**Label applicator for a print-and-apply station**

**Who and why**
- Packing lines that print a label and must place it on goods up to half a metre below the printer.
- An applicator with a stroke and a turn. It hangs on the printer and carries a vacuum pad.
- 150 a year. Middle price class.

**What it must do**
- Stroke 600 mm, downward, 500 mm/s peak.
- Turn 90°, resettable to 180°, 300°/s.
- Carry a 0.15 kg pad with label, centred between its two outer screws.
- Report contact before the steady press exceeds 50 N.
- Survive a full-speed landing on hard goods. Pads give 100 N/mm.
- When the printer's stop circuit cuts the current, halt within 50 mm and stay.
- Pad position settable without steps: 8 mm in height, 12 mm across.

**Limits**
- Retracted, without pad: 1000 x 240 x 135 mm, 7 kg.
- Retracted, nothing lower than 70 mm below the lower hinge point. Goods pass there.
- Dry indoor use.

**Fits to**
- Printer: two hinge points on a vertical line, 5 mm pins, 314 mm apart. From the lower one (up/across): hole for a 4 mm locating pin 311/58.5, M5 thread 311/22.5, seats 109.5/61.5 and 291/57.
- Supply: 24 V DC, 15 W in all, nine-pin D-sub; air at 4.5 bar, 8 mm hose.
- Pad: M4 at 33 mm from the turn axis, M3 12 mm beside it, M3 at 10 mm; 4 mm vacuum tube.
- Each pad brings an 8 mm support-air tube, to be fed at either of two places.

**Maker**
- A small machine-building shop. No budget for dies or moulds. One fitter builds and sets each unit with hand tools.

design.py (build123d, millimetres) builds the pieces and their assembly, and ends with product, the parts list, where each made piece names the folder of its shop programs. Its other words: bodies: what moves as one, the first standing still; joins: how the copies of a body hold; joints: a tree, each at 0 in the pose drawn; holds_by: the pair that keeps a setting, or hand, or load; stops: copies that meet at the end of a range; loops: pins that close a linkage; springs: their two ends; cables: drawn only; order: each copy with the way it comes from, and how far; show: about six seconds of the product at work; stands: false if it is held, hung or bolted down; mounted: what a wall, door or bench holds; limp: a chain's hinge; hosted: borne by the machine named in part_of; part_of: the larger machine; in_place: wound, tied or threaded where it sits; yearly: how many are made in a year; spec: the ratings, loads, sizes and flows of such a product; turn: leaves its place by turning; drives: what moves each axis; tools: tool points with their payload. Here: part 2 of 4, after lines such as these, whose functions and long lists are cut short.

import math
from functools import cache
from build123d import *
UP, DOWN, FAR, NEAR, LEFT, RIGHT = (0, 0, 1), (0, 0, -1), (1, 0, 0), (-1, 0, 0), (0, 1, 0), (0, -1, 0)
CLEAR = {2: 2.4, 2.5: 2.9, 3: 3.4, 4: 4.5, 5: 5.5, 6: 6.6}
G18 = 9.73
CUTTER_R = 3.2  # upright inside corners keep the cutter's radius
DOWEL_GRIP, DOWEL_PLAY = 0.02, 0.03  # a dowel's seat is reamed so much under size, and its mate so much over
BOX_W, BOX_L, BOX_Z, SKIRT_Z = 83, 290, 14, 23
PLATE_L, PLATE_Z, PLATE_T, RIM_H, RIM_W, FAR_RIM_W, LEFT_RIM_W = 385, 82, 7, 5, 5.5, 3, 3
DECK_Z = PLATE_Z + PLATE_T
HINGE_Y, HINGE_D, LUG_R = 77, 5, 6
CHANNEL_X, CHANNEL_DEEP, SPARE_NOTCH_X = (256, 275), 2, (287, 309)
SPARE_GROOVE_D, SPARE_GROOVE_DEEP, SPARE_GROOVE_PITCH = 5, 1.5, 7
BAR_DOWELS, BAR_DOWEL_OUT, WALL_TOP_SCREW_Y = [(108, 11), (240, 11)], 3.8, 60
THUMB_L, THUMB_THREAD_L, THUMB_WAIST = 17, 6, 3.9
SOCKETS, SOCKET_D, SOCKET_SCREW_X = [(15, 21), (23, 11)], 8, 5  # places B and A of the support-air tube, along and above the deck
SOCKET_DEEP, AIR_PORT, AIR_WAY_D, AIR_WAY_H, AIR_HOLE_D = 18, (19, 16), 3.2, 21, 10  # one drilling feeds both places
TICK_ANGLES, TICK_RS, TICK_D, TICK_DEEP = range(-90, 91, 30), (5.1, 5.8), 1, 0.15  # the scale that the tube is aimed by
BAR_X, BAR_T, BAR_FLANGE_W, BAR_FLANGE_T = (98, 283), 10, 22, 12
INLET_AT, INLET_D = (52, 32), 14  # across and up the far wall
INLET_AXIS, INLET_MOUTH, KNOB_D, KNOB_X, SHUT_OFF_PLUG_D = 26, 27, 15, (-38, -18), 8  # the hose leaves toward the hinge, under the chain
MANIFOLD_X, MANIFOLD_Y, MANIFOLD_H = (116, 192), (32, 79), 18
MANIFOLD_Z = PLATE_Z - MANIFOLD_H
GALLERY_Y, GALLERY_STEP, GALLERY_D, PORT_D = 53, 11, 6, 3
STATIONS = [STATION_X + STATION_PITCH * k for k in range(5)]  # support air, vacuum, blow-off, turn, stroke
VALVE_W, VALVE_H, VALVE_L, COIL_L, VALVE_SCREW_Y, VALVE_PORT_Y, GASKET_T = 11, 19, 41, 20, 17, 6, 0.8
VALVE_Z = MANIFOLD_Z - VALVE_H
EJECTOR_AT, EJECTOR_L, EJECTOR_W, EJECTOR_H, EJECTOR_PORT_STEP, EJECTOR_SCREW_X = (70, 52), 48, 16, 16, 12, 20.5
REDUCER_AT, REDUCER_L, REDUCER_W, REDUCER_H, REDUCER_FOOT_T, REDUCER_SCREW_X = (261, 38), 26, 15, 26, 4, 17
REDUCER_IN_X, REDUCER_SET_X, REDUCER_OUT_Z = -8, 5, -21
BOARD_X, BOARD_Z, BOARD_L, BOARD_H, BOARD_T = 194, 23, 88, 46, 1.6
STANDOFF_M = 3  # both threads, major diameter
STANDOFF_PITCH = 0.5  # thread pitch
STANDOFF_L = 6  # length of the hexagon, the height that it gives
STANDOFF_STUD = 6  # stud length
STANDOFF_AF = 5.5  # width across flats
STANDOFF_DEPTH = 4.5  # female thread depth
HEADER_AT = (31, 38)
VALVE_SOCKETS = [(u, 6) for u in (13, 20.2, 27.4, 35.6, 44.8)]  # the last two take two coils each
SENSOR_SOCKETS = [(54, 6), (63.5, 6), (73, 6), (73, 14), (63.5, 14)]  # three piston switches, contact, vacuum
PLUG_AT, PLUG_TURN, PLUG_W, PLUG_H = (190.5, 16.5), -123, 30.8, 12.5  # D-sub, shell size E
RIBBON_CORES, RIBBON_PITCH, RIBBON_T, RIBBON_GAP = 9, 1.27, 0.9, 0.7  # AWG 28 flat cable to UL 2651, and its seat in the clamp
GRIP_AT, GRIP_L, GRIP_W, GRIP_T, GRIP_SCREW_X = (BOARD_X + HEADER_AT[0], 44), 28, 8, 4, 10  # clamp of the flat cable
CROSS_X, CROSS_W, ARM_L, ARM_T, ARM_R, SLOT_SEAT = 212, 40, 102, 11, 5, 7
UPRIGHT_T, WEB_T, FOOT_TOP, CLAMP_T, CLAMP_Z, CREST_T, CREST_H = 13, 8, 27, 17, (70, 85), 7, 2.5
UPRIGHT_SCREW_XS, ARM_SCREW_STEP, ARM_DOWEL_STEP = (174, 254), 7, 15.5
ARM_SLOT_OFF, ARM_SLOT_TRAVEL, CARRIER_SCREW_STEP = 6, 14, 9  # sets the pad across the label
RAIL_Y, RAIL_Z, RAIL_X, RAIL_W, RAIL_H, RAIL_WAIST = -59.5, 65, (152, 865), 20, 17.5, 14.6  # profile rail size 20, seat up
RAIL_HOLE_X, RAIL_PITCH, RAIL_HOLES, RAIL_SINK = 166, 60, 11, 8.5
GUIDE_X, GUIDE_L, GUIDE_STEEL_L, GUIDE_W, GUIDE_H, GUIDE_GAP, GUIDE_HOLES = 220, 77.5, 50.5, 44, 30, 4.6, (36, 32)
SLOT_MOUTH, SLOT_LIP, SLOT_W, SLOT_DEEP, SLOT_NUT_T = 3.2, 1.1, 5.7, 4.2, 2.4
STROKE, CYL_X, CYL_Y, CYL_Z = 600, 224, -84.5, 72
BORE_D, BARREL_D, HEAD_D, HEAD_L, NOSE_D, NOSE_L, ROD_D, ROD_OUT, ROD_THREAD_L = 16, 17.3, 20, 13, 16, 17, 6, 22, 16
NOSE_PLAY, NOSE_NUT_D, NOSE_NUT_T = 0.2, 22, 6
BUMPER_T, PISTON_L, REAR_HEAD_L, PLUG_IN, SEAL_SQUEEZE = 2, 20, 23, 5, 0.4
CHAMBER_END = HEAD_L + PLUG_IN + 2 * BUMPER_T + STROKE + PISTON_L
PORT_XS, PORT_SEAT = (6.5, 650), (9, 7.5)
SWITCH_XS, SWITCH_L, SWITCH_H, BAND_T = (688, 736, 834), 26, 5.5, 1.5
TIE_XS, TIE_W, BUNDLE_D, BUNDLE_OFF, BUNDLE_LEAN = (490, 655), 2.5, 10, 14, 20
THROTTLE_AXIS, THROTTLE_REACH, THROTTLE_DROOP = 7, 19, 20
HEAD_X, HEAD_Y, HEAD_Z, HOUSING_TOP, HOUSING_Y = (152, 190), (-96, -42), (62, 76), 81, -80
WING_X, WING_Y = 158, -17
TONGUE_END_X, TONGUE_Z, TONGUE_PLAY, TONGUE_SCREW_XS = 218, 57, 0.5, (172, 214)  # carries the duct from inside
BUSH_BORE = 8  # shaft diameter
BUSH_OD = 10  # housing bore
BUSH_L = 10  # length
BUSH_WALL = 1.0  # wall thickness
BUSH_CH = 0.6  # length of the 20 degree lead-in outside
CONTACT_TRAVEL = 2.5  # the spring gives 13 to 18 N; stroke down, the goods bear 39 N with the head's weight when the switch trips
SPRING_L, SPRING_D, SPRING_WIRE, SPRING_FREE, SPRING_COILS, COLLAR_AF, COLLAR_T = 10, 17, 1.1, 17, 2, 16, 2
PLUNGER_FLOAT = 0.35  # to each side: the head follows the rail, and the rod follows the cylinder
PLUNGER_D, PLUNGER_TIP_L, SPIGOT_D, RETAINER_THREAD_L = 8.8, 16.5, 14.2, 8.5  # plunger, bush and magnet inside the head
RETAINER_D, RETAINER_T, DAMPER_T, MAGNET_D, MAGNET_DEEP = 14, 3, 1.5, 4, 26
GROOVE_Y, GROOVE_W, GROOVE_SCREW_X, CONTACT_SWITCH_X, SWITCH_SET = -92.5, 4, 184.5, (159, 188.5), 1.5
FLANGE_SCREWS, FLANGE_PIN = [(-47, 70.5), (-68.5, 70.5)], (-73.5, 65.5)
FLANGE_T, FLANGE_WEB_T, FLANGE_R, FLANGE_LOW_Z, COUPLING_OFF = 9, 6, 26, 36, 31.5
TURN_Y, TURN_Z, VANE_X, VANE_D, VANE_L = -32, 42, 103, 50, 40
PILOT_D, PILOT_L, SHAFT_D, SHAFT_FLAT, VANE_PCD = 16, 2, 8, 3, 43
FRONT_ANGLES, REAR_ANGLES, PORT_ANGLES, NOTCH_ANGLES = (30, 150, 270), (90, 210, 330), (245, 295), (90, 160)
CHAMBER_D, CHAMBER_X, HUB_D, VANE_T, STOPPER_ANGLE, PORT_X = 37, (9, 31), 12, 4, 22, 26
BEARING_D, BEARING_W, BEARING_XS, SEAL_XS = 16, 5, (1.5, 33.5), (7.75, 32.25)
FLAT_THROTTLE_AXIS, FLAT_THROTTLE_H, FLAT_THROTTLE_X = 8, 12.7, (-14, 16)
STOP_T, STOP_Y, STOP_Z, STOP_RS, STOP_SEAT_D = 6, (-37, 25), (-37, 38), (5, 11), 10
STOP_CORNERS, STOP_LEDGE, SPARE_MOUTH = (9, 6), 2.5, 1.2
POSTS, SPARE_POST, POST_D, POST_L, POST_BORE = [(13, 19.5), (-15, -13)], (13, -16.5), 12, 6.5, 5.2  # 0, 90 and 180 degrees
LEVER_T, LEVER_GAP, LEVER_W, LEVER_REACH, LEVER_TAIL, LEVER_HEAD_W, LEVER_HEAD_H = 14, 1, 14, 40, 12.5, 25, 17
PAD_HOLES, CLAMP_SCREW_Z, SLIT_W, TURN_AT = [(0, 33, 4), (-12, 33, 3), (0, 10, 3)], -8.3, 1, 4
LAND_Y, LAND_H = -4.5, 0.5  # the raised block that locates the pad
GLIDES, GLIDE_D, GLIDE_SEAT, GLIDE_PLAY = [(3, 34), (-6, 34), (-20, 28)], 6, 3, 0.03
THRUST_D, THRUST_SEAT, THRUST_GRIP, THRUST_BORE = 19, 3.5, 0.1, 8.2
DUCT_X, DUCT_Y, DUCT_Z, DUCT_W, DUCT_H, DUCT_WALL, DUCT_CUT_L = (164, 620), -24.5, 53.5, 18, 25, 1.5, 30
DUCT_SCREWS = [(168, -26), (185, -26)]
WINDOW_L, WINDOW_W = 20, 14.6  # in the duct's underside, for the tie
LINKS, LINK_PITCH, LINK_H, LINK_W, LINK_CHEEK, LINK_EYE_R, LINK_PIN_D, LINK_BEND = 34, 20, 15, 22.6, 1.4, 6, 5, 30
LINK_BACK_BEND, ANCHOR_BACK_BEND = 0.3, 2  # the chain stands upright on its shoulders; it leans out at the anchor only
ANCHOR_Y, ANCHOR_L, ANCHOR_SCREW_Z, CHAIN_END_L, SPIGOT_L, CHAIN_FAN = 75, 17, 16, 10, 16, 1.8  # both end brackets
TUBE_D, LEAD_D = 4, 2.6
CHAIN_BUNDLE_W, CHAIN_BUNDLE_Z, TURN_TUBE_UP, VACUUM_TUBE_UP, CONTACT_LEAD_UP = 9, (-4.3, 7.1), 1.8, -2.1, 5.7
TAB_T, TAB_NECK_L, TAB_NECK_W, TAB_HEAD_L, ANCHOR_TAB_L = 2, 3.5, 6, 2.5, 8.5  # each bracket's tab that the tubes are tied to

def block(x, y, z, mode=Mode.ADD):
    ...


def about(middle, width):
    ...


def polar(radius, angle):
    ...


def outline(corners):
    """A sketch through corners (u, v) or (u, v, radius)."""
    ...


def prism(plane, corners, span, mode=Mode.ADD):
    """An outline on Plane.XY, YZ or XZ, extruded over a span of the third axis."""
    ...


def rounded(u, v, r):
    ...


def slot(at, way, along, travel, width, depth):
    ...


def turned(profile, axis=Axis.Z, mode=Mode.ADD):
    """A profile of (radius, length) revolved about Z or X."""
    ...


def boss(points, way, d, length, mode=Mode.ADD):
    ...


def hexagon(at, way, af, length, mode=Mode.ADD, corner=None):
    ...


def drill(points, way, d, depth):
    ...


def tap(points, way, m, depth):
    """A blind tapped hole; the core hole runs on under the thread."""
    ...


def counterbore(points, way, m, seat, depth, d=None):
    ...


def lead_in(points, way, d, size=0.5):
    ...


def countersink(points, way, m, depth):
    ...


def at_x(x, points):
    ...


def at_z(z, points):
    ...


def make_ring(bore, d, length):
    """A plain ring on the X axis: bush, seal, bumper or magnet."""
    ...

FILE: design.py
def make_bundle_tie(d):
    with BuildPart() as tie:
        boss([(0, 0, -TIE_W / 2)], UP, d + 1.8, TIE_W)
        block((d / 2 + 0.4, d / 2 + 4.4), about(0, 4.5), about(0, 4.5))
        drill([(0, 0, -TIE_W)], UP, d, 2 * TIE_W)
    return tie.part


def make_chain_tie():
    """Round the tubes and the bracket's tab, on the X axis, with its head underneath."""
    low, high = CHAIN_BUNDLE_Z[0] - TAB_T, CHAIN_BUNDLE_Z[1]
    with BuildPart() as tie:
        for grow, mode in ((0.9, Mode.ADD), (0, Mode.SUBTRACT)):
            w = CHAIN_BUNDLE_W / 2 + grow
            prism(Plane.YZ, [(-w, low - grow, 1.5 + grow), (w, low - grow, 1.5 + grow), (w, high + grow, 4 + grow), (-w, high + grow, 4 + grow)], about(0, TIE_W), mode)
        block(about(0, 4.5), about(0, 4.5), (low - 4.4, low - 0.4))
    return tie.part


# Head

def make_head_block():
    """Its origin is on the near face, on the plunger's axis."""
    length = HEAD_X[1] - HEAD_X[0]
    y, z = [v - CYL_Y for v in HEAD_Y], [v - CYL_Z for v in HEAD_Z]
    top, crown, duct_top = HOUSING_TOP - CYL_Z, HOUSING_Y - CYL_Y, DUCT_Z + DUCT_H / 2 - CYL_Z
    wing_x, wing_y, duct_side, tip = WING_X - HEAD_X[0], WING_Y - CYL_Y, DUCT_Y - DUCT_W / 2 - CYL_Y, TONGUE_END_X - HEAD_X[0]
    tongue_y, tongue_z = duct_side + DUCT_WALL + TONGUE_PLAY, (TONGUE_Z - CYL_Z, duct_top - DUCT_WALL)
    with BuildPart() as head:
        prism(Plane.YZ, [(y[0], z[0]), (y[1], z[0]), (y[1], z[1]), (crown + top - z[1], z[1]), (crown, top), (y[0], top)], (0, length))
        # wing and tongue for the duct
        prism(Plane.XY, [(0, y[1] - 1), (length, y[1] - 1), (length, duct_side - TONGUE_PLAY), (wing_x, duct_side - TONGUE_PLAY), (wing_x, y[1], 5.5), (0, y[1])], (z[0], duct_top))
        prism(Plane.XY, [(wing_x, duct_side - 2), (length, duct_side - 2), (length, tongue_y, CUTTER_R), (tip, tongue_y, 1), (tip, wing_y, 1), (wing_x, wing_y)], tongue_z)
        tap([(sx - HEAD_X[0], wing_y, sum(tongue_z) / 2) for sx in TONGUE_SCREW_XS], RIGHT, 3, 5.8)
        drill([(sx - HEAD_X[0], sy - CYL_Y, TONGUE_Z - CYL_Z) for sx, sy in DUCT_SCREWS], UP, 3, 10)
        # rail seat
        block((0, length), about(RAIL_Y - CYL_Y, RAIL_W + 0.06), (z[0], RAIL_Z - CYL_Z), Mode.SUBTRACT)
        drill([(RAIL_HOLE_X - HEAD_X[0], RAIL_Y - CYL_Y, z[1])], DOWN, 5, z[1] - z[0])
        lead_in([(RAIL_HOLE_X - HEAD_X[0], RAIL_Y - CYL_Y, z[1])], DOWN, 5)
        # plunger bore and switch groove
        drill([(0, 0, 0)], FAR, BUSH_OD, length)
        lead_in([(0, 0, 0)], FAR, BUSH_OD, 0.3)
        lead_in([(length, 0, 0)], NEAR, BUSH_OD, 0.3)
        block((0, length), about(GROOVE_Y - CYL_Y, GROOVE_W + 0.2), (top - GROOVE_W, top), Mode.SUBTRACT)
        tap([(GROOVE_SCREW_X - HEAD_X[0], GROOVE_Y - CYL_Y, top - GROOVE_W)], DOWN, 2, 4.8)
        tap([(0, sy - CYL_Y, sz - CYL_Z) for sy, sz in FLANGE_SCREWS], FAR, 4, 8.5)
        drill([(0, FLANGE_PIN[0] - CYL_Y, FLANGE_PIN[1] - CYL_Z)], FAR, 3.1, 5)
    return head.part


def make_plunger():
    """A floating coupling. Its origin is on the head block's near face."""
    tip, r, step = BUSH_BORE / 2 - PLUNGER_FLOAT, PLUNGER_D / 2, PLUNGER_TIP_L - DAMPER_T
    shoulder, collar = HEAD_X[1] - HEAD_X[0] + CONTACT_TRAVEL, HEAD_X[1] - HEAD_X[0] + SPRING_L
    end = collar + COLLAR_T
    with BuildPart() as plunger:
        turned([(0, -DAMPER_T), (tip - 0.3, -DAMPER_T), (tip, 0.3 - DAMPER_T), (tip, step), (r, step + r - tip), (r, shoulder), (SPIGOT_D / 2, shoulder), (SPIGOT_D / 2, collar), (0, collar)], Axis.X)
        hexagon((collar, 0, 0), FAR, COLLAR_AF, COLLAR_T, corner=LEFT)
        tap([(-DAMPER_T, 0, 0)], FAR, 4, RETAINER_THREAD_L)
        tap([(end, 0, 0)], NEAR, ROD_D, ROD_THREAD_L + 1)
        drill([(end, 0, 0)], NEAR, MAGNET_D + 0.1, MAGNET_DEEP)
    return plunger.part


def make_retainer():
    r = RETAINER_D / 2
    with BuildPart() as retainer:
        turned([(0, 0), (r, 0), (r, RETAINER_T - 0.5), (r - 0.5, RETAINER_T), (0, RETAINER_T)])
        countersink([(0, 0, RETAINER_T)], DOWN, 4, RETAINER_T)
    return retainer.part


def make_contact_spring():
    with BuildPart() as spring:
        boss([(0, 0, 0)], UP, SPRING_D, SPRING_L)
        drill([(0, 0, 0)], UP, SPRING_D - 2 * SPRING_WIRE, SPRING_L)
    return spring.part


def make_contact_switch():
    """Its origin is under its screw. It senses at one spot just ahead of the slot, and is slid along until it opens halfway through the plunger's travel."""
    with BuildPart() as switch:
        block([v - GROOVE_SCREW_X for v in CONTACT_SWITCH_X], about(0, GROOVE_W), (0, GROOVE_W))
        slot((0, 0, 0), UP, FAR, 2 * SWITCH_SET, CLEAR[2], GROOVE_W)
    return switch.part


def make_actuator_plate():
    """Its origin is on the turn axis, on the actuator's face."""
    left, right = HEAD_Y[1] - TURN_Y, HEAD_Y[0] - TURN_Y
    low, shelf, top = FLANGE_LOW_Z - TURN_Z, HEAD_Z[0] - TURN_Z, HEAD_Z[1] - TURN_Z - 0.5
    notch = CYL_Y - TURN_Y + RETAINER_D / 2 + 1.5
    with BuildPart() as plate:
        with BuildSketch(Plane.YZ) as face:
            Circle(FLANGE_R)
            add(outline([(left, 0), (left, top, 1.5), (notch, top, 1.5), (notch, shelf, 8), (right, shelf, 2), (right, low, 3), (left, low)]))
            with Locations((0, -COUPLING_OFF + 4)):
                SlotCenterToCenter(8, 13, rotation=90)  # lug for the vacuum coupling
            fillet(face.vertices().filter_by(lambda v: abs(math.hypot(v.X, v.Y) - FLANGE_R) < 0.01 and v.X < FLANGE_R - 1), CUTTER_R)
        extrude(amount=FLANGE_T)
        drill([(FLANGE_WEB_T, 0, 0)], FAR, 2 * FLANGE_R + 3, FLANGE_T)
        block((FLANGE_WEB_T, FLANGE_T), (-15, 15), (-45, 0), Mode.SUBTRACT)
        drill([(0, 0, 0)], FAR, PILOT_D, FLANGE_WEB_T)
        lead_in([(0, 0, 0)], FAR, PILOT_D)
        drill(at_x(0, [polar(VANE_PCD / 2, a) for a in REAR_ANGLES]), FAR, CLEAR[5], FLANGE_WEB_T)
        drill([(0, 0, -COUPLING_OFF)], FAR, 8, FLANGE_WEB_T)
        drill([(0, y - TURN_Y, z - TURN_Z) for y, z in FLANGE_SCREWS], FAR, CLEAR[4], FLANGE_T)
        drill([(0, FLANGE_PIN[0] - TURN_Y, FLANGE_PIN[1] - TURN_Z)], FAR, 3 - DOWEL_GRIP, FLANGE_T)
    return plate.part


def make_stop_plate():
    """Its origin is on the turn axis, on its front face."""
    (y0, y1), (z0, z1), (small, large), (right, left) = STOP_Y, STOP_Z, STOP_RS, STOP_CORNERS
    with BuildPart() as plate:
        prism(Plane.YZ, [(y0, z0, large), (y1, z0, small), (y1, z1 - left), (y1 - STOP_LEDGE, z1 - left, 2.2), (y1 - left, z1, 3),
                         (y0 + right, z1, 3), (y0 + STOP_LEDGE, z1 - right, 2.2), (y0, z1 - right)], (0, STOP_T))
        drill([(0, 0, 0)], FAR, PILOT_D, STOP_T)
        lead_in([(0, 0, 0)], FAR, PILOT_D, 0.3)
        lead_in([(STOP_T, 0, 0)], NEAR, PILOT_D)
        counterbore(at_x(0, [polar(VANE_PCD / 2, a) for a in FRONT_ANGLES[1:]]), FAR, 5, 3, STOP_T, d=STOP_SEAT_D)
        drill(at_x(0, POSTS + [SPARE_POST]), FAR, 5, STOP_T)
        lead_in(at_x(0, [SPARE_POST]), FAR, 5, SPARE_MOUTH)
    return plate.part


def make_stop_post():
    r = POST_D / 2
    with BuildPart() as post:
        turned([(0, 0), (r, 0), (r, POST_L - 0.5), (r - 0.5, POST_L), (0, POST_L)])
        drill([(0, 0, 0)], UP, POST_BORE, POST_L)
    return post.part


def make_pad_holder():
    """Its origin is on the turn axis, on the pad's face."""
    w, mid = LEVER_W / 2, LEVER_T / 2
    with BuildPart() as lever:
        prism(Plane.YZ, [(w, -LEVER_TAIL, 1), (w, LEVER_REACH, 0.5), (-LEVER_HEAD_W, LEVER_REACH, 0.5), (-LEVER_HEAD_W, LEVER_REACH - LEVER_HEAD_H, 0.5), (-w, LEVER_REACH - LEVER_HEAD_H, CUTTER_R), (-w, -LEVER_TAIL, 1)], (0, LEVER_T))
        prism(Plane.YZ, [(LAND_Y, LEVER_REACH), (-LEVER_HEAD_W, LEVER_REACH, 0.5), (-LEVER_HEAD_W, LEVER_REACH - LEVER_HEAD_H, 0.5), (-w - CUTTER_R, LEVER_REACH - LEVER_HEAD_H), (LAND_Y, LEVER_REACH - LEVER_HEAD_H)], (-LAND_H, 0))
        drill([(0, 0, 0)], FAR, SHAFT_D, LEVER_T)
        lead_in([(LEVER_T, 0, 0)], NEAR, SHAFT_D)
        for y, z, m in PAD_HOLES:
            tap([(-LAND_H if y < LAND_Y else 0, y, z)], FAR, m, 8)
        drill([(4.5, -w, CLAMP_SCREW_Z)], LEFT, 3, LEVER_W)
        counterbore([(4.5, -w, CLAMP_SCREW_Z)], LEFT, 3, 2.5, w)
        drill([(mid, -w, 0)], LEFT, 3, w)  # set screw on the shaft's flat
        block((0, LEVER_T), about(0, SLIT_W), (-LEVER_TAIL, 0), Mode.SUBTRACT)
        drill(at_x(LEVER_T, GLIDES), NEAR, GLIDE_D, GLIDE_SEAT)
    return lever.part


def make_glide():
    """Three lie captive behind the holder's head. With the thrust ring they enclose the pad's seat and take the landing, of which the vane shaft would bear only 25 N."""
    r, length = GLIDE_D / 2 - GLIDE_PLAY, GLIDE_SEAT + LEVER_GAP
    with BuildPart() as glide:
        turned([(0, 0), (r, 0), (r, length - 0.3), (r - 0.3, length), (0, length)])
    return glide.part


def make_thrust_ring():
    """It sits in the stop plate, round the vane shaft. Its origin is under its flange."""
    r = (PILOT_D + THRUST_GRIP) / 2
    with BuildPart() as ring:
        turned([(0, -LEVER_GAP), (THRUST_D / 2, -LEVER_GAP), (THRUST_D / 2, 0), (r, 0), (r, THRUST_SEAT - 0.4), (r - 0.4, THRUST_SEAT), (0, THRUST_SEAT)])
        drill([(0, 0, THRUST_SEAT)], DOWN, THRUST_BORE, THRUST_SEAT + LEVER_GAP)
    return ring.part



def make_vane_half(rear):
    face, way, middle = (VANE_L, NEAR, VANE_L / 2) if rear else (0, FAR, VANE_L / 2)
    with BuildPart() as half:
        boss([(face, 0, 0)], way, VANE_D, middle)
        boss([(face, 0, 0)], -Vector(way), PILOT_D - 0.04, PILOT_L)
        chamfer(half.edges().filter_by(GeomType.CIRCLE).filter_by(lambda e: e.radius > 20 or abs(e.arc_center.X - face) > 1), 0.3)
        drill([(CHAMBER_X[0], 0, 0)], FAR, CHAMBER_D, CHAMBER_X[1] - CHAMBER_X[0])
        drill([(-PILOT_L, 0, 0)], FAR, SHAFT_D + 0.1, VANE_L + 2 * PILOT_L)
        drill([(BEARING_XS[rear], 0, 0)], FAR, BEARING_D, BEARING_W)
        drill([(SEAL_XS[rear] - 0.75, 0, 0)], FAR, SHAFT_D + 2.4, 1.5)
        drill(at_x(face, [polar(VANE_PCD / 2, a) for a in (REAR_ANGLES if rear else FRONT_ANGLES)]), way, 5, 8)
        if rear:
            for angle in PORT_ANGLES:
                seat, inward = (PORT_X, *polar(VANE_D / 2 - 0.6, angle)), (0, *polar(-1, angle))
                drill([seat], -Vector(inward), 10, 1)
                drill([seat], inward, 5, 4.2)
                drill([seat], inward, 2.5, 8)
            for angle in (a + side * 8 for a in NOTCH_ANGLES for side in (-1, 1)):
                with Locations(Location((VANE_L, *polar(VANE_D / 2, angle)), (angle, 0, 0))):
                    Box(10, 3.4, 3, mode=Mode.SUBTRACT)
    return half.part


def make_vane_shaft():
    r, front, back = SHAFT_D / 2 - 0.01, -STOP_T - LEVER_GAP - LEVER_T, VANE_L + 13
    x = (CHAMBER_X[0] + 0.1, CHAMBER_X[1] - 0.1)
    with BuildPart() as shaft:
        turned([(0, front), (r - 0.5, front), (r, front + 0.5), (r, x[0]), (HUB_D / 2, x[0]), (HUB_D / 2, x[1]), (r, x[1]), (r, back - 0.5), (r - 0.5, back), (0, back)], Axis.X)
        block((x[0] + 1, x[1] - 1), (0, CHAMBER_D / 2 - 1.5), about(0, VANE_T - 2))
        block((front, front + 12), (-SHAFT_D, -SHAFT_FLAT), about(0, SHAFT_D), Mode.SUBTRACT)
        turned([(0, front), (1, front), (0, front + 1.7)], Axis.X, Mode.SUBTRACT)  # centre hole
    return shaft.part


def make_vane_seal():
    x = (CHAMBER_X[0] + 0.1, CHAMBER_X[1] - 0.1)
    with BuildPart() as seal:
        block(x, (0, CHAMBER_D / 2), about(0, VANE_T))
        boss([(0, 0, 0)], FAR, CHAMBER_D - 0.1, VANE_L, Mode.INTERSECT)
        add(make_vane_shaft(), mode=Mode.SUBTRACT)
    return seal.part


def make_vane_stopper():
    with BuildPart() as stopper:
        prism(Plane.YZ, [(0, 0), polar(VANE_D, 270 - STOPPER_ANGLE), polar(VANE_D, 270 + STOPPER_ANGLE)], CHAMBER_X)
        boss([(0, 0, 0)], FAR, CHAMBER_D, VANE_L, Mode.INTERSECT)
        drill([(0, 0, 0)], FAR, HUB_D + 0.1, VANE_L)
    return stopper.part


def make_vane_bearing():
    with BuildPart() as bearing:
        add(make_ring(SHAFT_D + 0.02, BEARING_D, BEARING_W))
        for x in (0, BEARING_W - 0.4):
            turned([(5.3, x), (6.8, x), (6.8, x + 0.4), (5.3, x + 0.4)], Axis.X, Mode.SUBTRACT)
    return bearing.part


# Duct and energy chain

def make_duct():
    length = DUCT_X[1] - DUCT_X[0]
    y, z = about(0, DUCT_W), about(0, DUCT_H)
    with BuildPart() as duct:
        block((0, length), y, z)
        block((0, length), about(0, DUCT_W - 2 * DUCT_WALL), about(0, DUCT_H - 2 * DUCT_WALL), Mode.SUBTRACT)
        prism(Plane.XY, [(0, y[0]), (DUCT_CUT_L, y[0]), (DUCT_CUT_L, y[1] - DUCT_WALL, 5.5), (0, y[1] - DUCT_WALL)], (z[0], z[1] - DUCT_WALL), Mode.SUBTRACT)  # the tubes drop out here
        drill([(sx - DUCT_X[0], sy - DUCT_Y, z[1]) for sx, sy in DUCT_SCREWS], DOWN, CLEAR[3], DUCT_WALL)
        drill([(sx - DUCT_X[0], y[1], sz - DUCT_Z) for sx, sz in tongue_screws], RIGHT, CLEAR[3], DUCT_WALL)
        drill([(length - SPIGOT_L / 2, 0, z[0])], UP, CLEAR[3], DUCT_WALL)
        prism(Plane.XY, rounded((length - SPIGOT_L - WINDOW_L, length - SPIGOT_L), about(0, WINDOW_W), CUTTER_R), (z[0], z[0] + DUCT_WALL), Mode.SUBTRACT)
    return duct.part


@cache
def make_chain_link():
    """Pivots at X = 0 and one pitch on. It bends toward -Y only: its shoulders meet straight and at the least radius."""
    h, outer = LINK_H / 2, LINK_W / 2
    inner, (shoulder, back) = outer - LINK_CHEEK - 0.2, (h * math.tan(math.radians(a)) for a in (LINK_BEND, LINK_BACK_BEND))
    with BuildPart() as link:
        prism(Plane.XY, [(0, -h), (LINK_PITCH - shoulder, -h), (LINK_PITCH, 0), (LINK_PITCH - back, h), (0, h)], (outer - LINK_CHEEK, outer))
        boss([(0, 0, outer)], DOWN, 2 * LINK_EYE_R, LINK_CHEEK)
        drill([(LINK_PITCH, 0, outer)], DOWN, 2 * LINK_EYE_R + 0.4, LINK_CHEEK)
        drill([(0, 0, outer)], DOWN, LINK_PIN_D + 0.15, LINK_CHEEK)
        prism(Plane.XY, [(shoulder, -h), (LINK_PITCH, -h), (LINK_PITCH, h), (back, h), (0, 0)], (inner - LINK_CHEEK, inner))
        drill([(0, 0, inner)], DOWN, 2 * LINK_EYE_R + 0.4, LINK_CHEEK)
        boss([(LINK_PITCH, 0, inner)], DOWN, 2 * LINK_EYE_R, LINK_CHEEK)
        boss([(LINK_PITCH, 0, inner)], UP, LINK_PIN_D, LINK_CHEEK)
        block(about(LINK_PITCH / 2, 6), (-h, h), (inner, outer - LINK_CHEEK))
        block((1, LINK_PITCH - 1), (h - 1.3, h), (0, inner - LINK_CHEEK))
        block(about(LINK_PITCH / 2, 11), (-h, 1.3 - h), (0, inner - LINK_CHEEK))
        mirror(about=Plane.XY)
    return link.part


def tie_tab(root, way, length):
    """A tongue under the tubes, with a neck for the tie that begins so far from its root."""
    z, head = (CHAIN_BUNDLE_Z[0] - TAB_T, CHAIN_BUNDLE_Z[0]), root + way * (length + TAB_NECK_L)
    block((root, head), about(0, TAB_NECK_W), z)
    block((root - way, root + way * length), about(0, CHAIN_BUNDLE_W), z)
    block((head, head + way * TAB_HEAD_L), about(0, CHAIN_BUNDLE_W), z)


def make_chain_anchor():
    """Its pivot lies where a link's front one does."""
    wall, back = LINK_PITCH - ANCHOR_L, LINK_H / 2 * math.tan(math.radians(ANCHOR_BACK_BEND))
    with BuildPart() as anchor:
        add(make_chain_link())
        block((-LINK_H, wall + 3), about(0, LINK_W), about(0, 2 * LINK_W), Mode.SUBTRACT)
        block((LINK_PITCH - back, LINK_PITCH + 1), (LINK_EYE_R + 0.1, LINK_H), about(0, 2 * LINK_W), Mode.SUBTRACT)
        prism(Plane.YZ, rounded(about(0, LINK_H), about(0, 2 * ANCHOR_SCREW_Z + 8), 2), (wall, wall + 3))
        block((wall, wall + 3), about(0, 12), (CHAIN_BUNDLE_Z[0], 8.3), Mode.SUBTRACT)
        tie_tab(wall, -1, ANCHOR_TAB_L)
        drill([(wall, 0, side * ANCHOR_SCREW_Z) for side in (-1, 1)], FAR, CLEAR[3], 3)
    return anchor.part


def make_chain_end():
    """Its pivot lies where a link's rear one does."""
    y, z, end = about(0, DUCT_W - 2 * DUCT_WALL - 0.2), about(0, DUCT_H - 2 * DUCT_WALL - 0.2), CHAIN_END_L + SPIGOT_L
    with BuildPart() as bracket:
        add(make_chain_link())
        block((CHAIN_END_L, 2 * LINK_PITCH), about(0, LINK_W), about(0, 2 * LINK_W), Mode.SUBTRACT)
        block((CHAIN_END_L - 1, end), y, z)
        block((CHAIN_END_L - 1, end), about(0, 12), (CHAIN_BUNDLE_Z[0], z[1] - 2), Mode.SUBTRACT)
        tie_tab(end, 1, TAB_HEAD_L)
        drill([(end - SPIGOT_L / 2, 0, z[0])], UP, 3, CHAIN_BUNDLE_Z[0] - z[0])
    return bracket.part


# Air and electric parts, as sold

def make_valve(ways):
    """Sub-base solenoid valve. It hangs under its manifold face at Z = 0, with its one or two coils toward -Y."""
    x, y = about(0, VALVE_W), about(0, VALVE_L)
    ports = [(0, k * GALLERY_STEP, 0) for k in ((0, 1) if ways == 3 else (-1, 0, 1))]
    with BuildPart() as valve:
        prism(Plane.XY, rounded(x, y, 1), (-VALVE_H, 0))
        prism(Plane.XZ, rounded(about(0, VALVE_W - 1), (-VALVE_H, -3), 1.5), (y[0] - COIL_L, y[0]))
        block(about(0, 7), about(y[0] - COIL_L + 7, 5), (-VALVE_H - 4, -VALVE_H))  # keyed plug
        prism(Plane.XY, rounded(about(0, 8), about(0, 29), 2), (-GASKET_T, 0), Mode.SUBTRACT)
        drill([(0, side * VALVE_SCREW_Y, 0) for side in (-1, 1)], DOWN, CLEAR[2.5], VALVE_H)
        drill(ports, DOWN, PORT_D, 7)
        drill([(0, -13, -7)], LEFT, 4, 26)  # spool bore
        if ways == 3:
            drill([(0, 0, -VALVE_H)], UP, 5, 4.5)
            drill([(0, 0, -VALVE_H)], UP, 2.5, VALVE_H - 7)
        else:
            outlets = [(0, side * VALVE_PORT_Y, -VALVE_H - 5) for side in (-1, 1)]
            boss(outlets, UP, 8.5, 5)
            drill(outlets, UP, TUBE_D + 0.1, 11)
            drill(outlets, UP, 2.5, VALVE_H - 2)
    return valve.part


def make_valve_gasket():
    """The two windows between its ports give the squeezed rubber room."""
    with BuildPart() as gasket:
        prism(Plane.XY, rounded(about(0, 7.6), about(0, 28.6), 2), (-1, 0))
        drill([(0, k * GALLERY_STEP / 2, 0) for k in range(-2, 3)], DOWN, PORT_D + 1, 1)
    return gasket.part


def make_ejector():
    """Venturi with a built-in silencer. Ports from the near end: supply, vacuum, blow-off."""
    ports = [(k * EJECTOR_PORT_STEP, 0, -EJECTOR_H - 5) for k in (-1, 0, 1)]
    with BuildPart() as ejector:
        prism(Plane.XY, rounded(about(0, EJECTOR_L), about(0, EJECTOR_W), 2), (-EJECTOR_H, 0))
        boss([(-6, EJECTOR_W / 2, -EJECTOR_H / 2)], LEFT, 11, 16)
        boss(ports, UP, 8.5, 5)
        drill(ports, UP, TUBE_D + 0.1, 10)
        drill(ports, UP, 2.5, 5 + EJECTOR_H / 2)
        drill([(-EJECTOR_PORT_STEP - 1.5, 0, -EJECTOR_H / 2)], FAR, 3, 2 * EJECTOR_PORT_STEP + 3)
        drill([(-6, 0, -EJECTOR_H / 2)], LEFT, 3, EJECTOR_W / 2 + 16)
        drill([(6, -EJECTOR_W / 2, -EJECTOR_H / 2)], LEFT, 5, 4.5)
        drill([(6, -EJECTOR_W / 2, -EJECTOR_H / 2)], LEFT, 2, EJECTOR_W / 2)
        drill([(side * EJECTOR_SCREW_X, 0, 0) for side in (-1, 1)], DOWN, CLEAR[3], EJECTOR_H)
    return ejector.part


def make_reducing_valve():
    """It hangs under the back plate at Z = 0: inlet and setting screw underneath, outlet toward +Y."""
    inlet, outlet, screw = (REDUCER_IN_X, 0, -REDUCER_H - 5), (REDUCER_SET_X, REDUCER_W / 2 + 5, REDUCER_OUT_Z), (REDUCER_SET_X, 0, -REDUCER_H)
    with BuildPart() as valve:
        prism(Plane.XY, rounded(about(0, 2 * REDUCER_SCREW_X + 8), about(0, REDUCER_W), 2), (-REDUCER_FOOT_T, 0))
        prism(Plane.XY, rounded(about(0, REDUCER_L), about(0, REDUCER_W), 2), (-REDUCER_H, 0))
        boss([screw], DOWN, 12, 8)
        boss([screw], DOWN, 5, 13)
        block(about(REDUCER_SET_X, 0.8), about(0, 6), (-REDUCER_H - 13, -REDUCER_H - 11.5), Mode.SUBTRACT)
        for port, way, reach in ((inlet, UP, 17), (outlet, RIGHT, REDUCER_W / 2 + 6)):
            boss([port], way, 8.5, 5)
            drill([port], way, TUBE_D + 0.1, 9)
            drill([port], way, 2.5, reach)
        drill([(REDUCER_IN_X, 0, 10 - REDUCER_H)], FAR, 2.5, REDUCER_SET_X - REDUCER_IN_X)
        drill([(REDUCER_SET_X, 0, 3 - REDUCER_H)], UP, 5, 10)  # poppet chamber
        drill([(side * REDUCER_SCREW_X, 0, 0) for side in (-1, 1)], DOWN, CLEAR[3], REDUCER_FOOT_T)
    return valve.part


def make_vacuum_sensor():
    with BuildPart() as sensor:
        boss([(0, 0, -3.5)], UP, 5, 3.5)
        hexagon((0, 0, 0), UP, 8, 3)
        boss([(0, 0, 3)], UP, 8, 13)
    return sensor.part


def make_straight_fitting(thread, thread_l, af, tube, height):
    with BuildPart() as fitting:
        boss([(0, 0, -thread_l)], UP, thread, thread_l)
        hexagon((0, 0, 0), UP, af, 4)
        boss([(0, 0, 0)], UP, af - 0.2, height - 2)
        boss([(0, 0, 0)], UP, tube + 3, height)
        drill([(0, 0, height)], DOWN, tube + 0.1, height - 2)
        drill([(0, 0, height)], DOWN, tube - 1.5, height + thread_l)
    return fitting.part


def make_silencer():
    with BuildPart() as silencer:
        boss([(0, 0, -6)], UP, G18, 6)
        hexagon((0, 0, 0), UP, 12, 3)
        turned([(0, 3), (5, 3), (4, 14), (0, 14)])
        drill([(0, 0, -6)], UP, 5, 18)
    return silencer.part

def make_throttle():
    """One-way throttle, M5, with its needle on the thread's axis and the tube toward +X."""
    with BuildPart() as throttle:
        boss([(0, 0, -3.5)], UP, 5, 3.5)
        hexagon((0, 0, 0), UP, 8, 2.5)
        turned([(0, 2.5), (4.5, 2.5), (4.5, 11.5), (3.6, 12), (3.6, 16), (2, 16.5), (2, 18), (0, 18)])
        boss([(0, 0, THROTTLE_AXIS)], FAR, 8, THROTTLE_REACH - 2.5)
        block((-2, 2), about(0, 0.6), (17, 18), Mode.SUBTRACT)
        drill([(0, 0, -3.5)], UP, 2.5, THROTTLE_AXIS + 4.5)
        drill([(0, 0, THROTTLE_AXIS)], FAR, 2, THROTTLE_REACH)
        drill([(5.5, 0, THROTTLE_AXIS)], FAR, TUBE_D + 0.1, THROTTLE_REACH)
    return throttle.part


def make_throttle_collar():
    with BuildPart() as collar:
        boss([(THROTTLE_REACH - 2.5, 0, THROTTLE_AXIS)], FAR, 7.6, 2.5)
        drill([(0, 0, THROTTLE_AXIS)], FAR, TUBE_D + 0.1, THROTTLE_REACH)
    return collar.part


def make_flat_throttle():
    """Low one-way throttle, M5, with the tube toward +X and its knob toward -X."""
    axis, (knob, mouth_x) = FLAT_THROTTLE_AXIS, FLAT_THROTTLE_X
    with BuildPart() as throttle:
        boss([(0, 0, -3.5)], UP, 5, 3.5)
        hexagon((0, 0, 0), UP, 8, 2.5)
        turned([(0, 2.5), (4.3, 2.5), (4.3, FLAT_THROTTLE_H - 1), (3.3, FLAT_THROTTLE_H), (0, FLAT_THROTTLE_H)])
        boss([(knob + 5, 0, axis)], FAR, 8.2, mouth_x - knob - 7)
        boss([(knob, 0, axis)], FAR, 7, mouth_x - knob)
        drill([(0, 0, -3.5)], UP, 2.5, axis + 4.5)
        drill([(0, 0, axis)], FAR, 2, mouth_x)
        drill([(4, 0, axis)], FAR, TUBE_D + 0.1, mouth_x)
    return throttle.part


def make_vacuum_coupling():
    with BuildPart() as coupling:
        boss([(0, 0, -18)], UP, 6.6, 26)
        boss([(0, 0, -12)], UP, 8, 12)
        hexagon((0, 0, 0), UP, 10, 3.5)
        drill([(0, 0, -18)], UP, 3, 26)
        drill([(0, 0, -18)], UP, TUBE_D + 0.1, 12)
        drill([(0, 0, 8)], DOWN, TUBE_D + 0.1, 12)
    return coupling.part


def make_air_inlet():
    """Bulkhead shut-off valve: 8 mm push-in toward +X outside, 6 mm push-in inside."""
    end = (KNOB_X[1], 0, INLET_AXIS)
    with BuildPart() as inlet:
        boss([(0, 0, -15)], UP, INLET_D, 15)
        boss([(0, 0, -18)], UP, 10, 3)
        hexagon((0, 0, 0), UP, 17, 4)
        boss([(0, 0, 4)], UP, 13, INLET_AXIS - 4)
        boss([end], FAR, KNOB_D, INLET_MOUTH - KNOB_X[1] - 3)
        boss([end], FAR, 12, INLET_MOUTH - KNOB_X[1])
        drill([(0, 0, -18)], UP, 6.1, 14)
        drill([(0, 0, -18)], UP, 4, INLET_AXIS + 18)
        drill([end], FAR, SHUT_OFF_PLUG_D + 0.05, 6 - KNOB_X[1])
        drill([end], FAR, 4, INLET_MOUTH - KNOB_X[1])
        drill([(INLET_MOUTH, 0, INLET_AXIS)], NEAR, 8.1, 18)
        drill([(-10, 0, INLET_AXIS)], DOWN, 2.5, KNOB_D)  # exhaust
    return inlet.part


def make_shut_off_knob():
    """The valve's plug, open. A quarter turn shuts the supply, and its flat vents the applicator."""
    r = SHUT_OFF_PLUG_D / 2
    with BuildPart() as knob:
        turned([(0, KNOB_X[0]), (KNOB_D / 2 - 1, KNOB_X[0]), (KNOB_D / 2, KNOB_X[0] + 1), (KNOB_D / 2, KNOB_X[1] - 0.2), (r, KNOB_X[1] - 0.2), (r, 5.9), (0, 5.9)], Axis.X)
        for side in (-1, 1):
            block((KNOB_X[0], KNOB_X[0] + 10), (3 * side, KNOB_D * side), about(0, KNOB_D), Mode.SUBTRACT)
        drill([(5.9, 0, 0)], NEAR, 4, 8)
        drill([(0, 0, 0)], DOWN, 3.5, r)
        block((-12, 2), (r - 0.8, r), about(0, SHUT_OFF_PLUG_D), Mode.SUBTRACT)
    return knob.part


def make_plug_shell():
    """D-sub, shell size E, nine pins; it faces +X from its flange."""
    d = lambda grow: [(-8.4 - grow, 4.1 + grow, 2.4), (-7 - grow, -4.1 - grow, 2.4), (7 + grow, -4.1 - grow, 2.4), (8.4 + grow, 4.1 + grow, 2.4)]
    with BuildPart() as shell:
        prism(Plane.YZ, rounded(about(0, PLUG_W), about(0, PLUG_H), 1.5), (-0.9, 0))
        prism(Plane.YZ, d(0.5), (0, 6))
        prism(Plane.YZ, d(0), (-0.9, 6), Mode.SUBTRACT)
        drill([(-0.9, side * 12.5, 0) for side in (-1, 1)], FAR, 3.1, 1)
        drill([(3.5, y, 4.6) for y in (-4.5, -1.5, 1.5, 4.5)], DOWN, 1.4, 0.3)  # earthing dimples
    return shell.part


def make_plug_body():
    with BuildPart() as body:
        prism(Plane.XZ, rounded((-13, -0.9), about(0, PLUG_H), 1), about(0, 18))
        prism(Plane.YZ, [(-8.3, 4, 2.4), (-6.9, -4, 2.4), (6.9, -4, 2.4), (8.3, 4, 2.4)], (-0.9, 0.8))
        boss([(0.8, 2.77 * (k - (n - 1) / 2), z) for n, z in ((5, 1.42), (4, -1.42)) for k in range(n)], FAR, 1, 4.6)
    return body.part


# Fasteners: the origin is on the face that bears, or on top of a countersunk head, and the shank points to -Z

def shank(m, top, length):
    tip = 0.12 * m
    return [(m / 2, top), (m / 2, tip - length), (m / 2 - tip, -length), (0, -length)]


@cache
def make_cap_screw(m, length):
    r, key = {2: (1.9, 1.5), 2.5: (2.25, 2), 3: (2.75, 2.5), 4: (3.5, 3), 5: (4.25, 4), 6: (5, 5)}[m]
    with BuildPart() as screw:
        turned([(0, m), (0.9 * r, m), (r, 0.9 * m), (r, 0), *shank(m, 0, length)])
        hexagon((0, 0, m), DOWN, key, 0.55 * m, Mode.SUBTRACT)
    return screw.part


@cache
def make_button_screw(m, length):
    r, high, key = {2.5: (2.35, 1.4, 1.5), 3: (2.85, 1.65, 2), 4: (3.8, 2.2, 2.5), 5: (4.75, 2.75, 3)}[m]
    with BuildPart() as screw:
        turned([(0, high), (0.45 * r, high), (0.9 * r, 0.45 * high, r / 2), (r, 0.15 * high), (r, 0), *shank(m, 0, length)])
        hexagon((0, 0, high), DOWN, key, 0.65 * high, Mode.SUBTRACT)
    return screw.part


@cache
def make_countersunk_screw(m, length):
    with BuildPart() as screw:
        turned([(0, 0), (1.12 * m, 0), *shank(m, -0.62 * m, length)])
        hexagon((0, 0, 0), DOWN, 0.625 * m, 0.4 * m, Mode.SUBTRACT)
    return screw.part


@cache
def make_hexagon_screw(m, length):
    af, high = {5: (8, 3.5)}[m]
    with BuildPart() as screw:
        hexagon((0, 0, 0), UP, af, high)
        turned([(0, 0), (af / 2, 0), (0.6 * af, 0.08 * af), (0.6 * af, high - 0.08 * af), (af / 2, high), (0, high)], mode=Mode.INTERSECT)
        turned([(0, 0), *shank(m, 0, length)])
    return screw.part


def make_plain_washer(bore, d, thickness):
    with BuildPart() as washer:
        boss([(0, 0, 0)], UP, d, thickness)
        drill([(0, 0, 0)], UP, bore, thickness)
    return washer.part


@cache
def make_set_screw(m, length):
    with BuildPart() as screw:
        turned([(0, 0), *shank(m, 0, length)])
        hexagon((0, 0, 0), DOWN, m / 2, 0.4 * length if length < 6 else 3, Mode.SUBTRACT)
    return screw.part


def make_dowel(d, length):
    r = d / 2
    with BuildPart() as dowel:
        turned([(0, 0), (r - 0.3, 0), (r, 0.3), (r, length - 0.3), (r - 0.3, length), (0, length)])
    return dowel.part


def make_thumb_screw():
    """Captive: its thread runs through the back plate and on into the printer."""
    waist = THUMB_L - THUMB_THREAD_L
    with BuildPart() as screw:
        turned([(0, 11.5), (9.5, 11.5), (10, 11), (10, 8), (9.5, 7.5), (5, 7.5), (5, 0), (THUMB_WAIST / 2, 0), (THUMB_WAIST / 2, -waist), *shank(5, -waist, THUMB_L)])
        drill(at_z(7.5, [polar(10.2, 15 * k) for k in range(24)]), UP, 1.2, 4)
    return screw.part


def make_standoff():
    up, down = (Align.CENTER, Align.CENTER, Align.MIN), (Align.CENTER, Align.CENTER, Align.MAX)
    with BuildPart() as standoff:
        Cylinder(0.59 * STANDOFF_AF, STANDOFF_L, align=up)
        chamfer(standoff.edges().filter_by(GeomType.CIRCLE), 0.08 * STANDOFF_AF)  # turned ends, which cut the hexagon's corners
        with BuildSketch():
            RegularPolygon(STANDOFF_AF / 2, 6, major_radius=False, rotation=30)
        extrude(amount=STANDOFF_L, mode=Mode.INTERSECT)
        with Locations((0, 0, STANDOFF_L)):
            Cylinder(STANDOFF_M / 2, STANDOFF_DEPTH, align=down, mode=Mode.SUBTRACT)  # female thread, at its major diameter
        Cylinder(STANDOFF_M / 2 - 0.65 * STANDOFF_PITCH, 1.5 * STANDOFF_PITCH, align=down)  # undercut
        with Locations((0, 0, -1.5 * STANDOFF_PITCH)):
            Cylinder(STANDOFF_M / 2, STANDOFF_STUD - 1.5 * STANDOFF_PITCH, align=down)  # stud
        chamfer(standoff.edges().group_by(Axis.Z)[0], 0.6 * STANDOFF_PITCH)
    return standoff.part


def make_bush():
    lead = BUSH_CH * math.tan(math.radians(20))
    with BuildPart() as bush:
        Cylinder(BUSH_OD / 2, BUSH_L, align=(Align.CENTER, Align.CENTER, Align.MIN))
        chamfer(bush.edges().filter_by(GeomType.CIRCLE), BUSH_CH, lead, reference=bush.faces().filter_by(GeomType.CYLINDER)[0])
        Cylinder(BUSH_BORE / 2, 3 * BUSH_L, mode=Mode.SUBTRACT)
        chamfer(bush.edges().filter_by(GeomType.CIRCLE).filter_by(lambda e: abs(e.radius - BUSH_BORE / 2) < 0.01), 0.2 * BUSH_WALL)
        with Locations((0, -BUSH_OD / 2, 0)):
            Box(0.1 + 0.008 * BUSH_OD, BUSH_OD, 3 * BUSH_L, mode=Mode.SUBTRACT)  # the joint
    return bush.part


def make_slot_nut():
    with BuildPart() as nut:
        block(about(0, 9), about(0, SLOT_W - 0.3), (0, SLOT_NUT_T))
        drill([(0, 0, 0)], UP, 3, SLOT_NUT_T)
    return nut.part


# Places

ejector_screws = [(EJECTOR_AT[0] + side * EJECTOR_SCREW_X, EJECTOR_AT[1]) for side in (-1, 1)]
reducer_screws = [(REDUCER_AT[0] + side * REDUCER_SCREW_X, REDUCER_AT[1]) for side in (-1, 1)]
needle_holes = [*[(x, GALLERY_Y) for x in STATIONS[:2]], (REDUCER_AT[0] + REDUCER_SET_X, REDUCER_AT[1])]
spare_grooves = [sum(SPARE_NOTCH_X) / 2 + k * SPARE_GROOVE_PITCH for k in (-1, 0, 1)]
wall_top_screw = ((BAR_X[1] + BOX_L) / 2, WALL_TOP_SCREW_Y)
carrier_screws = [(CROSS_X, RAIL_Y + side * CARRIER_SCREW_STEP) for side in (-1, 1)]
anchor_screws = [(ANCHOR_Y, DUCT_Z + side * ANCHOR_SCREW_Z) for side in (-1, 1)]
grip_screws = [(GRIP_AT[0] + side * GRIP_SCREW_X, GRIP_AT[1]) for side in (-1, 1)]
arm_screws, arm_dowels = [[(side * step, -UPRIGHT_T / 2) for side in (-1, 1)] for step in (ARM_SCREW_STEP, ARM_DOWEL_STEP)]
tongue_screws = [(x, (TONGUE_Z + DUCT_Z + DUCT_H / 2 - DUCT_WALL) / 2) for x in TONGUE_SCREW_XS]
ticks = [[Vector(x + polar(r, a)[0], 0, z + polar(r, a)[1]) for r in TICK_RS] for x, z in SOCKETS for a in TICK_ANGLES]
nut_pins = [(Vector(0, 0, NOSE_NUT_T / 2) - Vector(way) * NOSE_NUT_D / 2, way) for way in (FAR, LEFT, NEAR, RIGHT)]
guide_holes = [(i * GUIDE_HOLES[0] / 2, j * GUIDE_HOLES[1] / 2) for i in (-1, 1) for j in (-1, 1)]


def stand(at, way, x_dir=None):
    """A place whose Z points along way."""
    return Plane(at, x_dir=x_dir, z_dir=way).location


def stood(points, way, piece):
    return [stand(p, way) * piece for p in points]


def point(place, local=(0, 0, 0)):
    return (place * Pos(local)).position


def heading(place, local):
    return point(place, local) - place.position


cylinder = Pos(CYL_X, CYL_Y, CYL_Z)
piston = cylinder * Pos(CHAMBER_END - BUMPER_T - PISTON_L, 0, 0)
plunger = Pos(HEAD_X[0], CYL_Y, CYL_Z)
actuator = Pos(VANE_X, TURN_Y, TURN_Z)
shaft = actuator * Rot(TURN_AT, 0, 0)
lever = shaft * Pos(-STOP_T - LEVER_GAP - LEVER_T, 0, 0)
stop_plate = actuator * Pos(-STOP_T, 0, 0)
actuator_plate = actuator * Pos(VANE_L, 0, 0)
coupling = actuator_plate * stand((FLANGE_WEB_T, 0, -COUPLING_OFF), FAR)
turn_throttles = [actuator * stand((PORT_X, *polar(VANE_D / 2 - 0.6, a)), (0, *polar(1, a)), FAR) for a in PORT_ANGLES]
cylinder_throttles = [cylinder * stand((PORT_XS[0], -PORT_SEAT[0], 0), RIGHT, FAR) * Rot(0, 0, -THROTTLE_DROOP), cylinder * stand((PORT_XS[1], -PORT_SEAT[1], 0), RIGHT, NEAR) * Rot(0, 0, -THROTTLE_DROOP / 2)]
valves = [Pos(x, GALLERY_Y, MANIFOLD_Z) for x in STATIONS]
needles = [stand((x, GALLERY_Y, VALVE_Z), DOWN, (*polar(1, aim), 0)) for x, aim in zip(STATIONS, (180, 125))]
ejector = Pos(*EJECTOR_AT, PLATE_Z)
reducer = Pos(*REDUCER_AT, PLATE_Z)
vacuum_sensor = ejector * stand((6, -EJECTOR_W / 2, -EJECTOR_H / 2), RIGHT)
air_fitting = stand((*AIR_PORT, DECK_Z), DOWN)
feed = stand((MANIFOLD_X[1], GALLERY_Y, MANIFOLD_Z + MANIFOLD_H / 2), FAR)
inlet = stand((BOX_L, *INLET_AT), FAR, LEFT)
board = stand((BOARD_X, BAR_T + STANDOFF_L, BOARD_Z), LEFT, FAR)
plug = Location((*PLUG_AT, DECK_Z + PLUG_H / 2), (0, 0, PLUG_TURN))
switches = [Pos(x, CYL_Y, CYL_Z) * Rot(15, 0, 0) for x in SWITCH_XS]
barrel_ties = [Pos(x, CYL_Y, CYL_Z) * Rot(-BUNDLE_LEAN, 0, 0) for x in TIE_XS]
chain_start, chain_end = (BOX_L + ANCHOR_L, ANCHOR_Y), (DUCT_X[1] + CHAIN_END_L, DUCT_Y)


def chain_shape(travel):
    """Each link's heading and each pivot, with the head so far out: a straight run, a half turn, a straight run."""
    start, turn = 20.5 - travel / (2 * LINK_PITCH), 8.5
    for _ in range(60):
        headings = [CHAIN_FAN - (180 + CHAIN_FAN) * min(max((k + 0.5 - start) / turn, 0), 1) for k in range(LINKS)]
        pivots = [chain_start]
        for h in headings:
            pivots.append(tuple(p + d for p, d in zip(pivots[-1], polar(LINK_PITCH, h))))
        wide = (pivots[-1][1] - chain_end[1]) * math.pi / (2 * LINK_PITCH)
        start, turn = start + (chain_end[0] - travel - pivots[-1][0]) / (2 * LINK_PITCH) - wide / 2, turn + wide
    return headings, pivots


def chain_bends(travel):
    headings = chain_shape(travel)[0]
    return [a - b for a, b in zip([0] + headings, headings)]


link_headings, link_pivots = chain_shape(0)
link_bends = chain_bends(0)
links = [Location((*p, DUCT_Z), (0, 0, h)) for p, h in zip(link_pivots, link_headings)]


# Tubes and leads

def laid(body, corners, radius):
    """Points and directions along straight runs that are joined by bends of that radius."""
    corners = [Vector(c) for c in corners]
    ways = [(b - a).normalized() for a, b in zip(corners, corners[1:])]
    out = [(corners[0], ways[0])]
    for corner, a, b in zip(corners[1:], ways, ways[1:]):
        half = math.radians(a.get_angle(b)) / 2
        reach, inward = radius * math.tan(half), (b - a).normalized()
        out += [(corner - a * reach, a), (corner + inward * radius * (1 / math.cos(half) - 1), (a + b).normalized()), (corner + b * reach, b)]
    out.append((corners[-1], ways[-1]))
    return [[body, p, d] for k, (p, d) in enumerate(out) if not k or (p - out[k - 1][0]).length > 0.5]


def hung(body, points, first, last):
    """Points and directions along a free curve."""
    points = [Vector(p) for p in points]
    ways = [Vector(first), *[(b - a).normalized() + (c - b).normalized() for a, b, c in zip(points, points[1:], points[2:])], Vector(last)]
    return [[body, p, d.normalized()] for p, d in zip(points, ways)]


def socket(at):
    return point(board, (at[0], -at[1], BOARD_T))


def mouth(throttle):
    return point(throttle, (THROTTLE_REACH - 6, 0, THROTTLE_AXIS))


def outlet(station, side):
    return Vector(STATIONS[station], GALLERY_Y + side * VALVE_PORT_Y, VALVE_Z - 1)


def ejector_port(k):
    return point(ejector, (k * EJECTOR_PORT_STEP, 0, -EJECTOR_H - 1))


TUBE_R, LEAD_R, FLOOR_RUN_Z, CHANNEL_Z, RISER_X = 14, 9, BOX_Z + 6, DECK_Z + 1, 238
tied = [point(t, (TIE_W / 2, -BUNDLE_OFF, 0)) for t in barrel_ties]
spine = hung("frame", [(251, -34, 92), (246, -57, 96), (257, -81, 99), (296, -105, 89), (340, -115, 75), (382, -112, 69), (437, -104, 72), tied[0], (551, -101, 70), (596, -100, 70), tied[1]], (-0.45, -1, 0.1), FAR)
chain_ties = [Pos(BOX_L - ANCHOR_TAB_L - TAB_NECK_L / 2, ANCHOR_Y, DUCT_Z), Pos(DUCT_X[1] - SPIGOT_L - TAB_HEAD_L - TAB_NECK_L / 2, DUCT_Y, DUCT_Z)]
bundle_ties = [stand(spine[k][1], spine[k][2], spine[k][2].cross(Vector(UP)).cross(spine[k][2]) * -1) for k in (0, 2)]


def in_bundle(out, up, upto=None):
    """A strand of the bundle that runs to the cylinder."""
    return [[body, p + d.cross(Vector(UP)).normalized() * out + Vector(0, 0, up), d] for body, p, d in spine[:upto]]


def to_channel(start, riser_y, channel_x, radius):
    """From inside the box up through the back plate and out under the cable cover."""
    return laid("frame", [*start, (RISER_X, riser_y, CHANNEL_Z), (channel_x, riser_y, CHANNEL_Z), (channel_x, 0, CHANNEL_Z)], radius)


def in_chain(start, side, up, end, radius):
    """From inside the box through the chain and the duct to the head."""
    y, z = ANCHOR_Y + side, DUCT_Z + up
    return [*laid("frame", [*start, (BAR_X[1] - 20, y, z), (BOX_L + 6, y, z)], radius),
            *[[f"link {k + 1}", point(link, (LINK_PITCH / 2, side, up)), heading(link, FAR)] for k, link in enumerate(links)],
            ["carriage", (DUCT_X[1], DUCT_Y - side, z), NEAR], *laid("carriage", [(chain_ties[1].position.X, DUCT_Y - side, z), *end], radius)]


def cable(d, finish, *runs):
    return {"d": d, "finish": finish, "through": [[body, [round(v, 2) for v in p], [round(v, 3) for v in way]] for run in runs for body, p, way in run]}


def rod_side_tube():
    start = outlet(4, 1)
    return to_channel([start, (start.X, start.Y, FLOOR_RUN_Z + 7), (RISER_X, 73.3, FLOOR_RUN_Z + 7)], 73.3, 267, TUBE_R)


def reducer_tube():
    start, end = outlet(4, -1), point(reducer, (REDUCER_IN_X, 0, -REDUCER_H - 1))
    return laid("frame", [start, (start.X, start.Y, FLOOR_RUN_Z + 6), (225, start.Y, FLOOR_RUN_Z + 6), (end.X, end.Y, FLOOR_RUN_Z + 6), end], TUBE_R - 1)


def cap_side_tube():
    start = point(reducer, (REDUCER_SET_X, REDUCER_W / 2 + 1, REDUCER_OUT_Z))
    return to_channel([start, start + (0, 12, 0), (RISER_X, 77.6, start.Z)], 77.6, 271.2, TUBE_R)


def turn_tube(side, throttle):
    start, end = outlet(3, -side), point(throttle, (FLAT_THROTTLE_X[1] - 6, 0, FLAT_THROTTLE_AXIS))
    return in_chain([start, (start.X, start.Y, FLOOR_RUN_Z), (RISER_X + 6, start.Y, FLOOR_RUN_Z)], -2.3 * side, TURN_TUBE_UP, [(174, DUCT_Y + 2.3 * side, DUCT_Z - 2.5), (160, end.Y, end.Z), end], TUBE_R - 1)


def switch_lead(k):
    start, end, riser_y = socket(SENSOR_SOCKETS[k]), point(switches[k], (-3, 0, BARREL_D / 2 + BAND_T + SWITCH_H / 2)), 64.2 + 2.7 * k
    strand = in_bundle(2.7 * (k - 1), 2.2)
    past = [(SWITCH_XS[0] + 8, -98.5 - k, 80 + k), (SWITCH_XS[1] + 12, -99, 82)][:k]
    return (to_channel([start, (start.X, 36, start.Z), (RISER_X, riser_y, start.Z + 10)], riser_y, CHANNEL_X[0] + 2.2 + 2.7 * k, LEAD_R), strand[:-1],
            hung("frame", [strand[-1][1], *past, end], FAR, FAR))


def valve_lead(k):
    start, end, z = Vector(STATIONS[k], GALLERY_Y - VALVE_L / 2 - COIL_L + 7, VALVE_Z - 4), socket(VALVE_SOCKETS[k]), 22 + 2 * k
    return laid("frame", [start, (start.X, start.Y, z), (start.X + 14, 40 - 2 * k, z), (end.X, 40 - 2 * k, end.Z), end], 6.5)


def ribbon_core(k):
    off = RIBBON_PITCH * (k - (RIBBON_CORES - 1) / 2)
    start = socket((HEADER_AT[0] + off, HEADER_AT[1]))
    rise, under = GRIP_AT[1] - 11, PLATE_Z - RIBBON_GAP / 2
    inside = laid("frame", [start, (start.X, rise, start.Z), (start.X, rise, under), (start.X, HINGE_Y, under), (start.X, HINGE_Y, DECK_Z + 1)], 6)
    return inside, hung("frame", [(start.X - 2.5, HINGE_Y - 7, DECK_Z + 8), (211.5 + off, 50 - off / 3, DECK_Z + 9), point(plug, (-13, off, 3.5))], (-0.55, -1, 0.15), heading(plug, FAR))


BLUE_TUBE, CLEAR_TUBE, GREY_LEAD = "#9fb0c4 plastic", "#b9bab4 plastic", "#8d949c plastic"
contact_end = Vector(CONTACT_SWITCH_X[0], GROOVE_Y, HOUSING_TOP - GROOVE_W / 2)
sensor_end, inlet_end = point(vacuum_sensor, (0, 0, 16)), point(inlet, (0, 0, -12))
front_strand, rear_strand = in_bundle(2.1, -1.6, 3), in_bundle(-2.1, -1.6)

# Supply: 24 V DC, 0.63 A at most, from the printer by the flat cable to J1; the printer's stop circuit cuts it, and all valves spring shut.
# 24 V rail: seven valve coils of 1 W on J2 to J6, switched by Q1 to Q7, and five sensors of 10 mA on J7 to J11.
# 5 V rail: from U1, 20 mA, for the controller U2, its pull-ups and its lamp. D10 to D14 keep the 24 V of the sensor sockets off its inputs.
# Air: 4.5 bar through the shut-off valve, which vents the applicator when it is shut, to the manifold. Stroke valve to the cylinder, turn valve
# through the chain to the vane actuator, each port with a throttle on its exhaust. Both valves are closed in the middle: a stop cuts both drives
# off from the supply, and the trapped air holds the head within 30 mm. Their hand buttons let that air out. On a start the cap side is filled first.
# The cap side gets 2.5 bar from the reducing valve: its 50 N and 26 N of weight just balance the rod side's 78 N, so the head doesn't lunge.
# Vacuum valve by its needle to the ejector, blow-off valve to the vacuum line, support-air valve by its needle to the corner piece.
# The vacuum line goes through the chain to the coupling, and on as a free loop that travels with the head and plugs into the pad.
cables = [
    cable(6, BLUE_TUBE, laid("frame", [inlet_end, inlet_end + (-22, 0, 0), point(feed, (0, 0, 32)), point(feed, (0, 0, 10))], 22)),
    cable(TUBE_D, BLUE_TUBE, reducer_tube()),
    cable(TUBE_D, BLUE_TUBE, cap_side_tube(), rear_strand[:-1],
          hung("frame", [rear_strand[-1][1], (707, -101, 76), (790, -100.5, 78), (835, -100.5, 77), mouth(cylinder_throttles[1])], FAR, -heading(cylinder_throttles[1], FAR))),
    cable(TUBE_D, CLEAR_TUBE, rod_side_tube(), front_strand[:-1],
          hung("frame", [front_strand[-1][1], (288, -102, 89), (301, -108, 69), (291, -109, 53), (270, -104, 56), mouth(cylinder_throttles[0])], front_strand[-1][2], -heading(cylinder_throttles[0], FAR))),
    cable(TUBE_D, "#2f5f9e plastic", turn_tube(1, turn_throttles[1])),
    cable(TUBE_D, CLEAR_TUBE, turn_tube(-1, turn_throttles[0])),
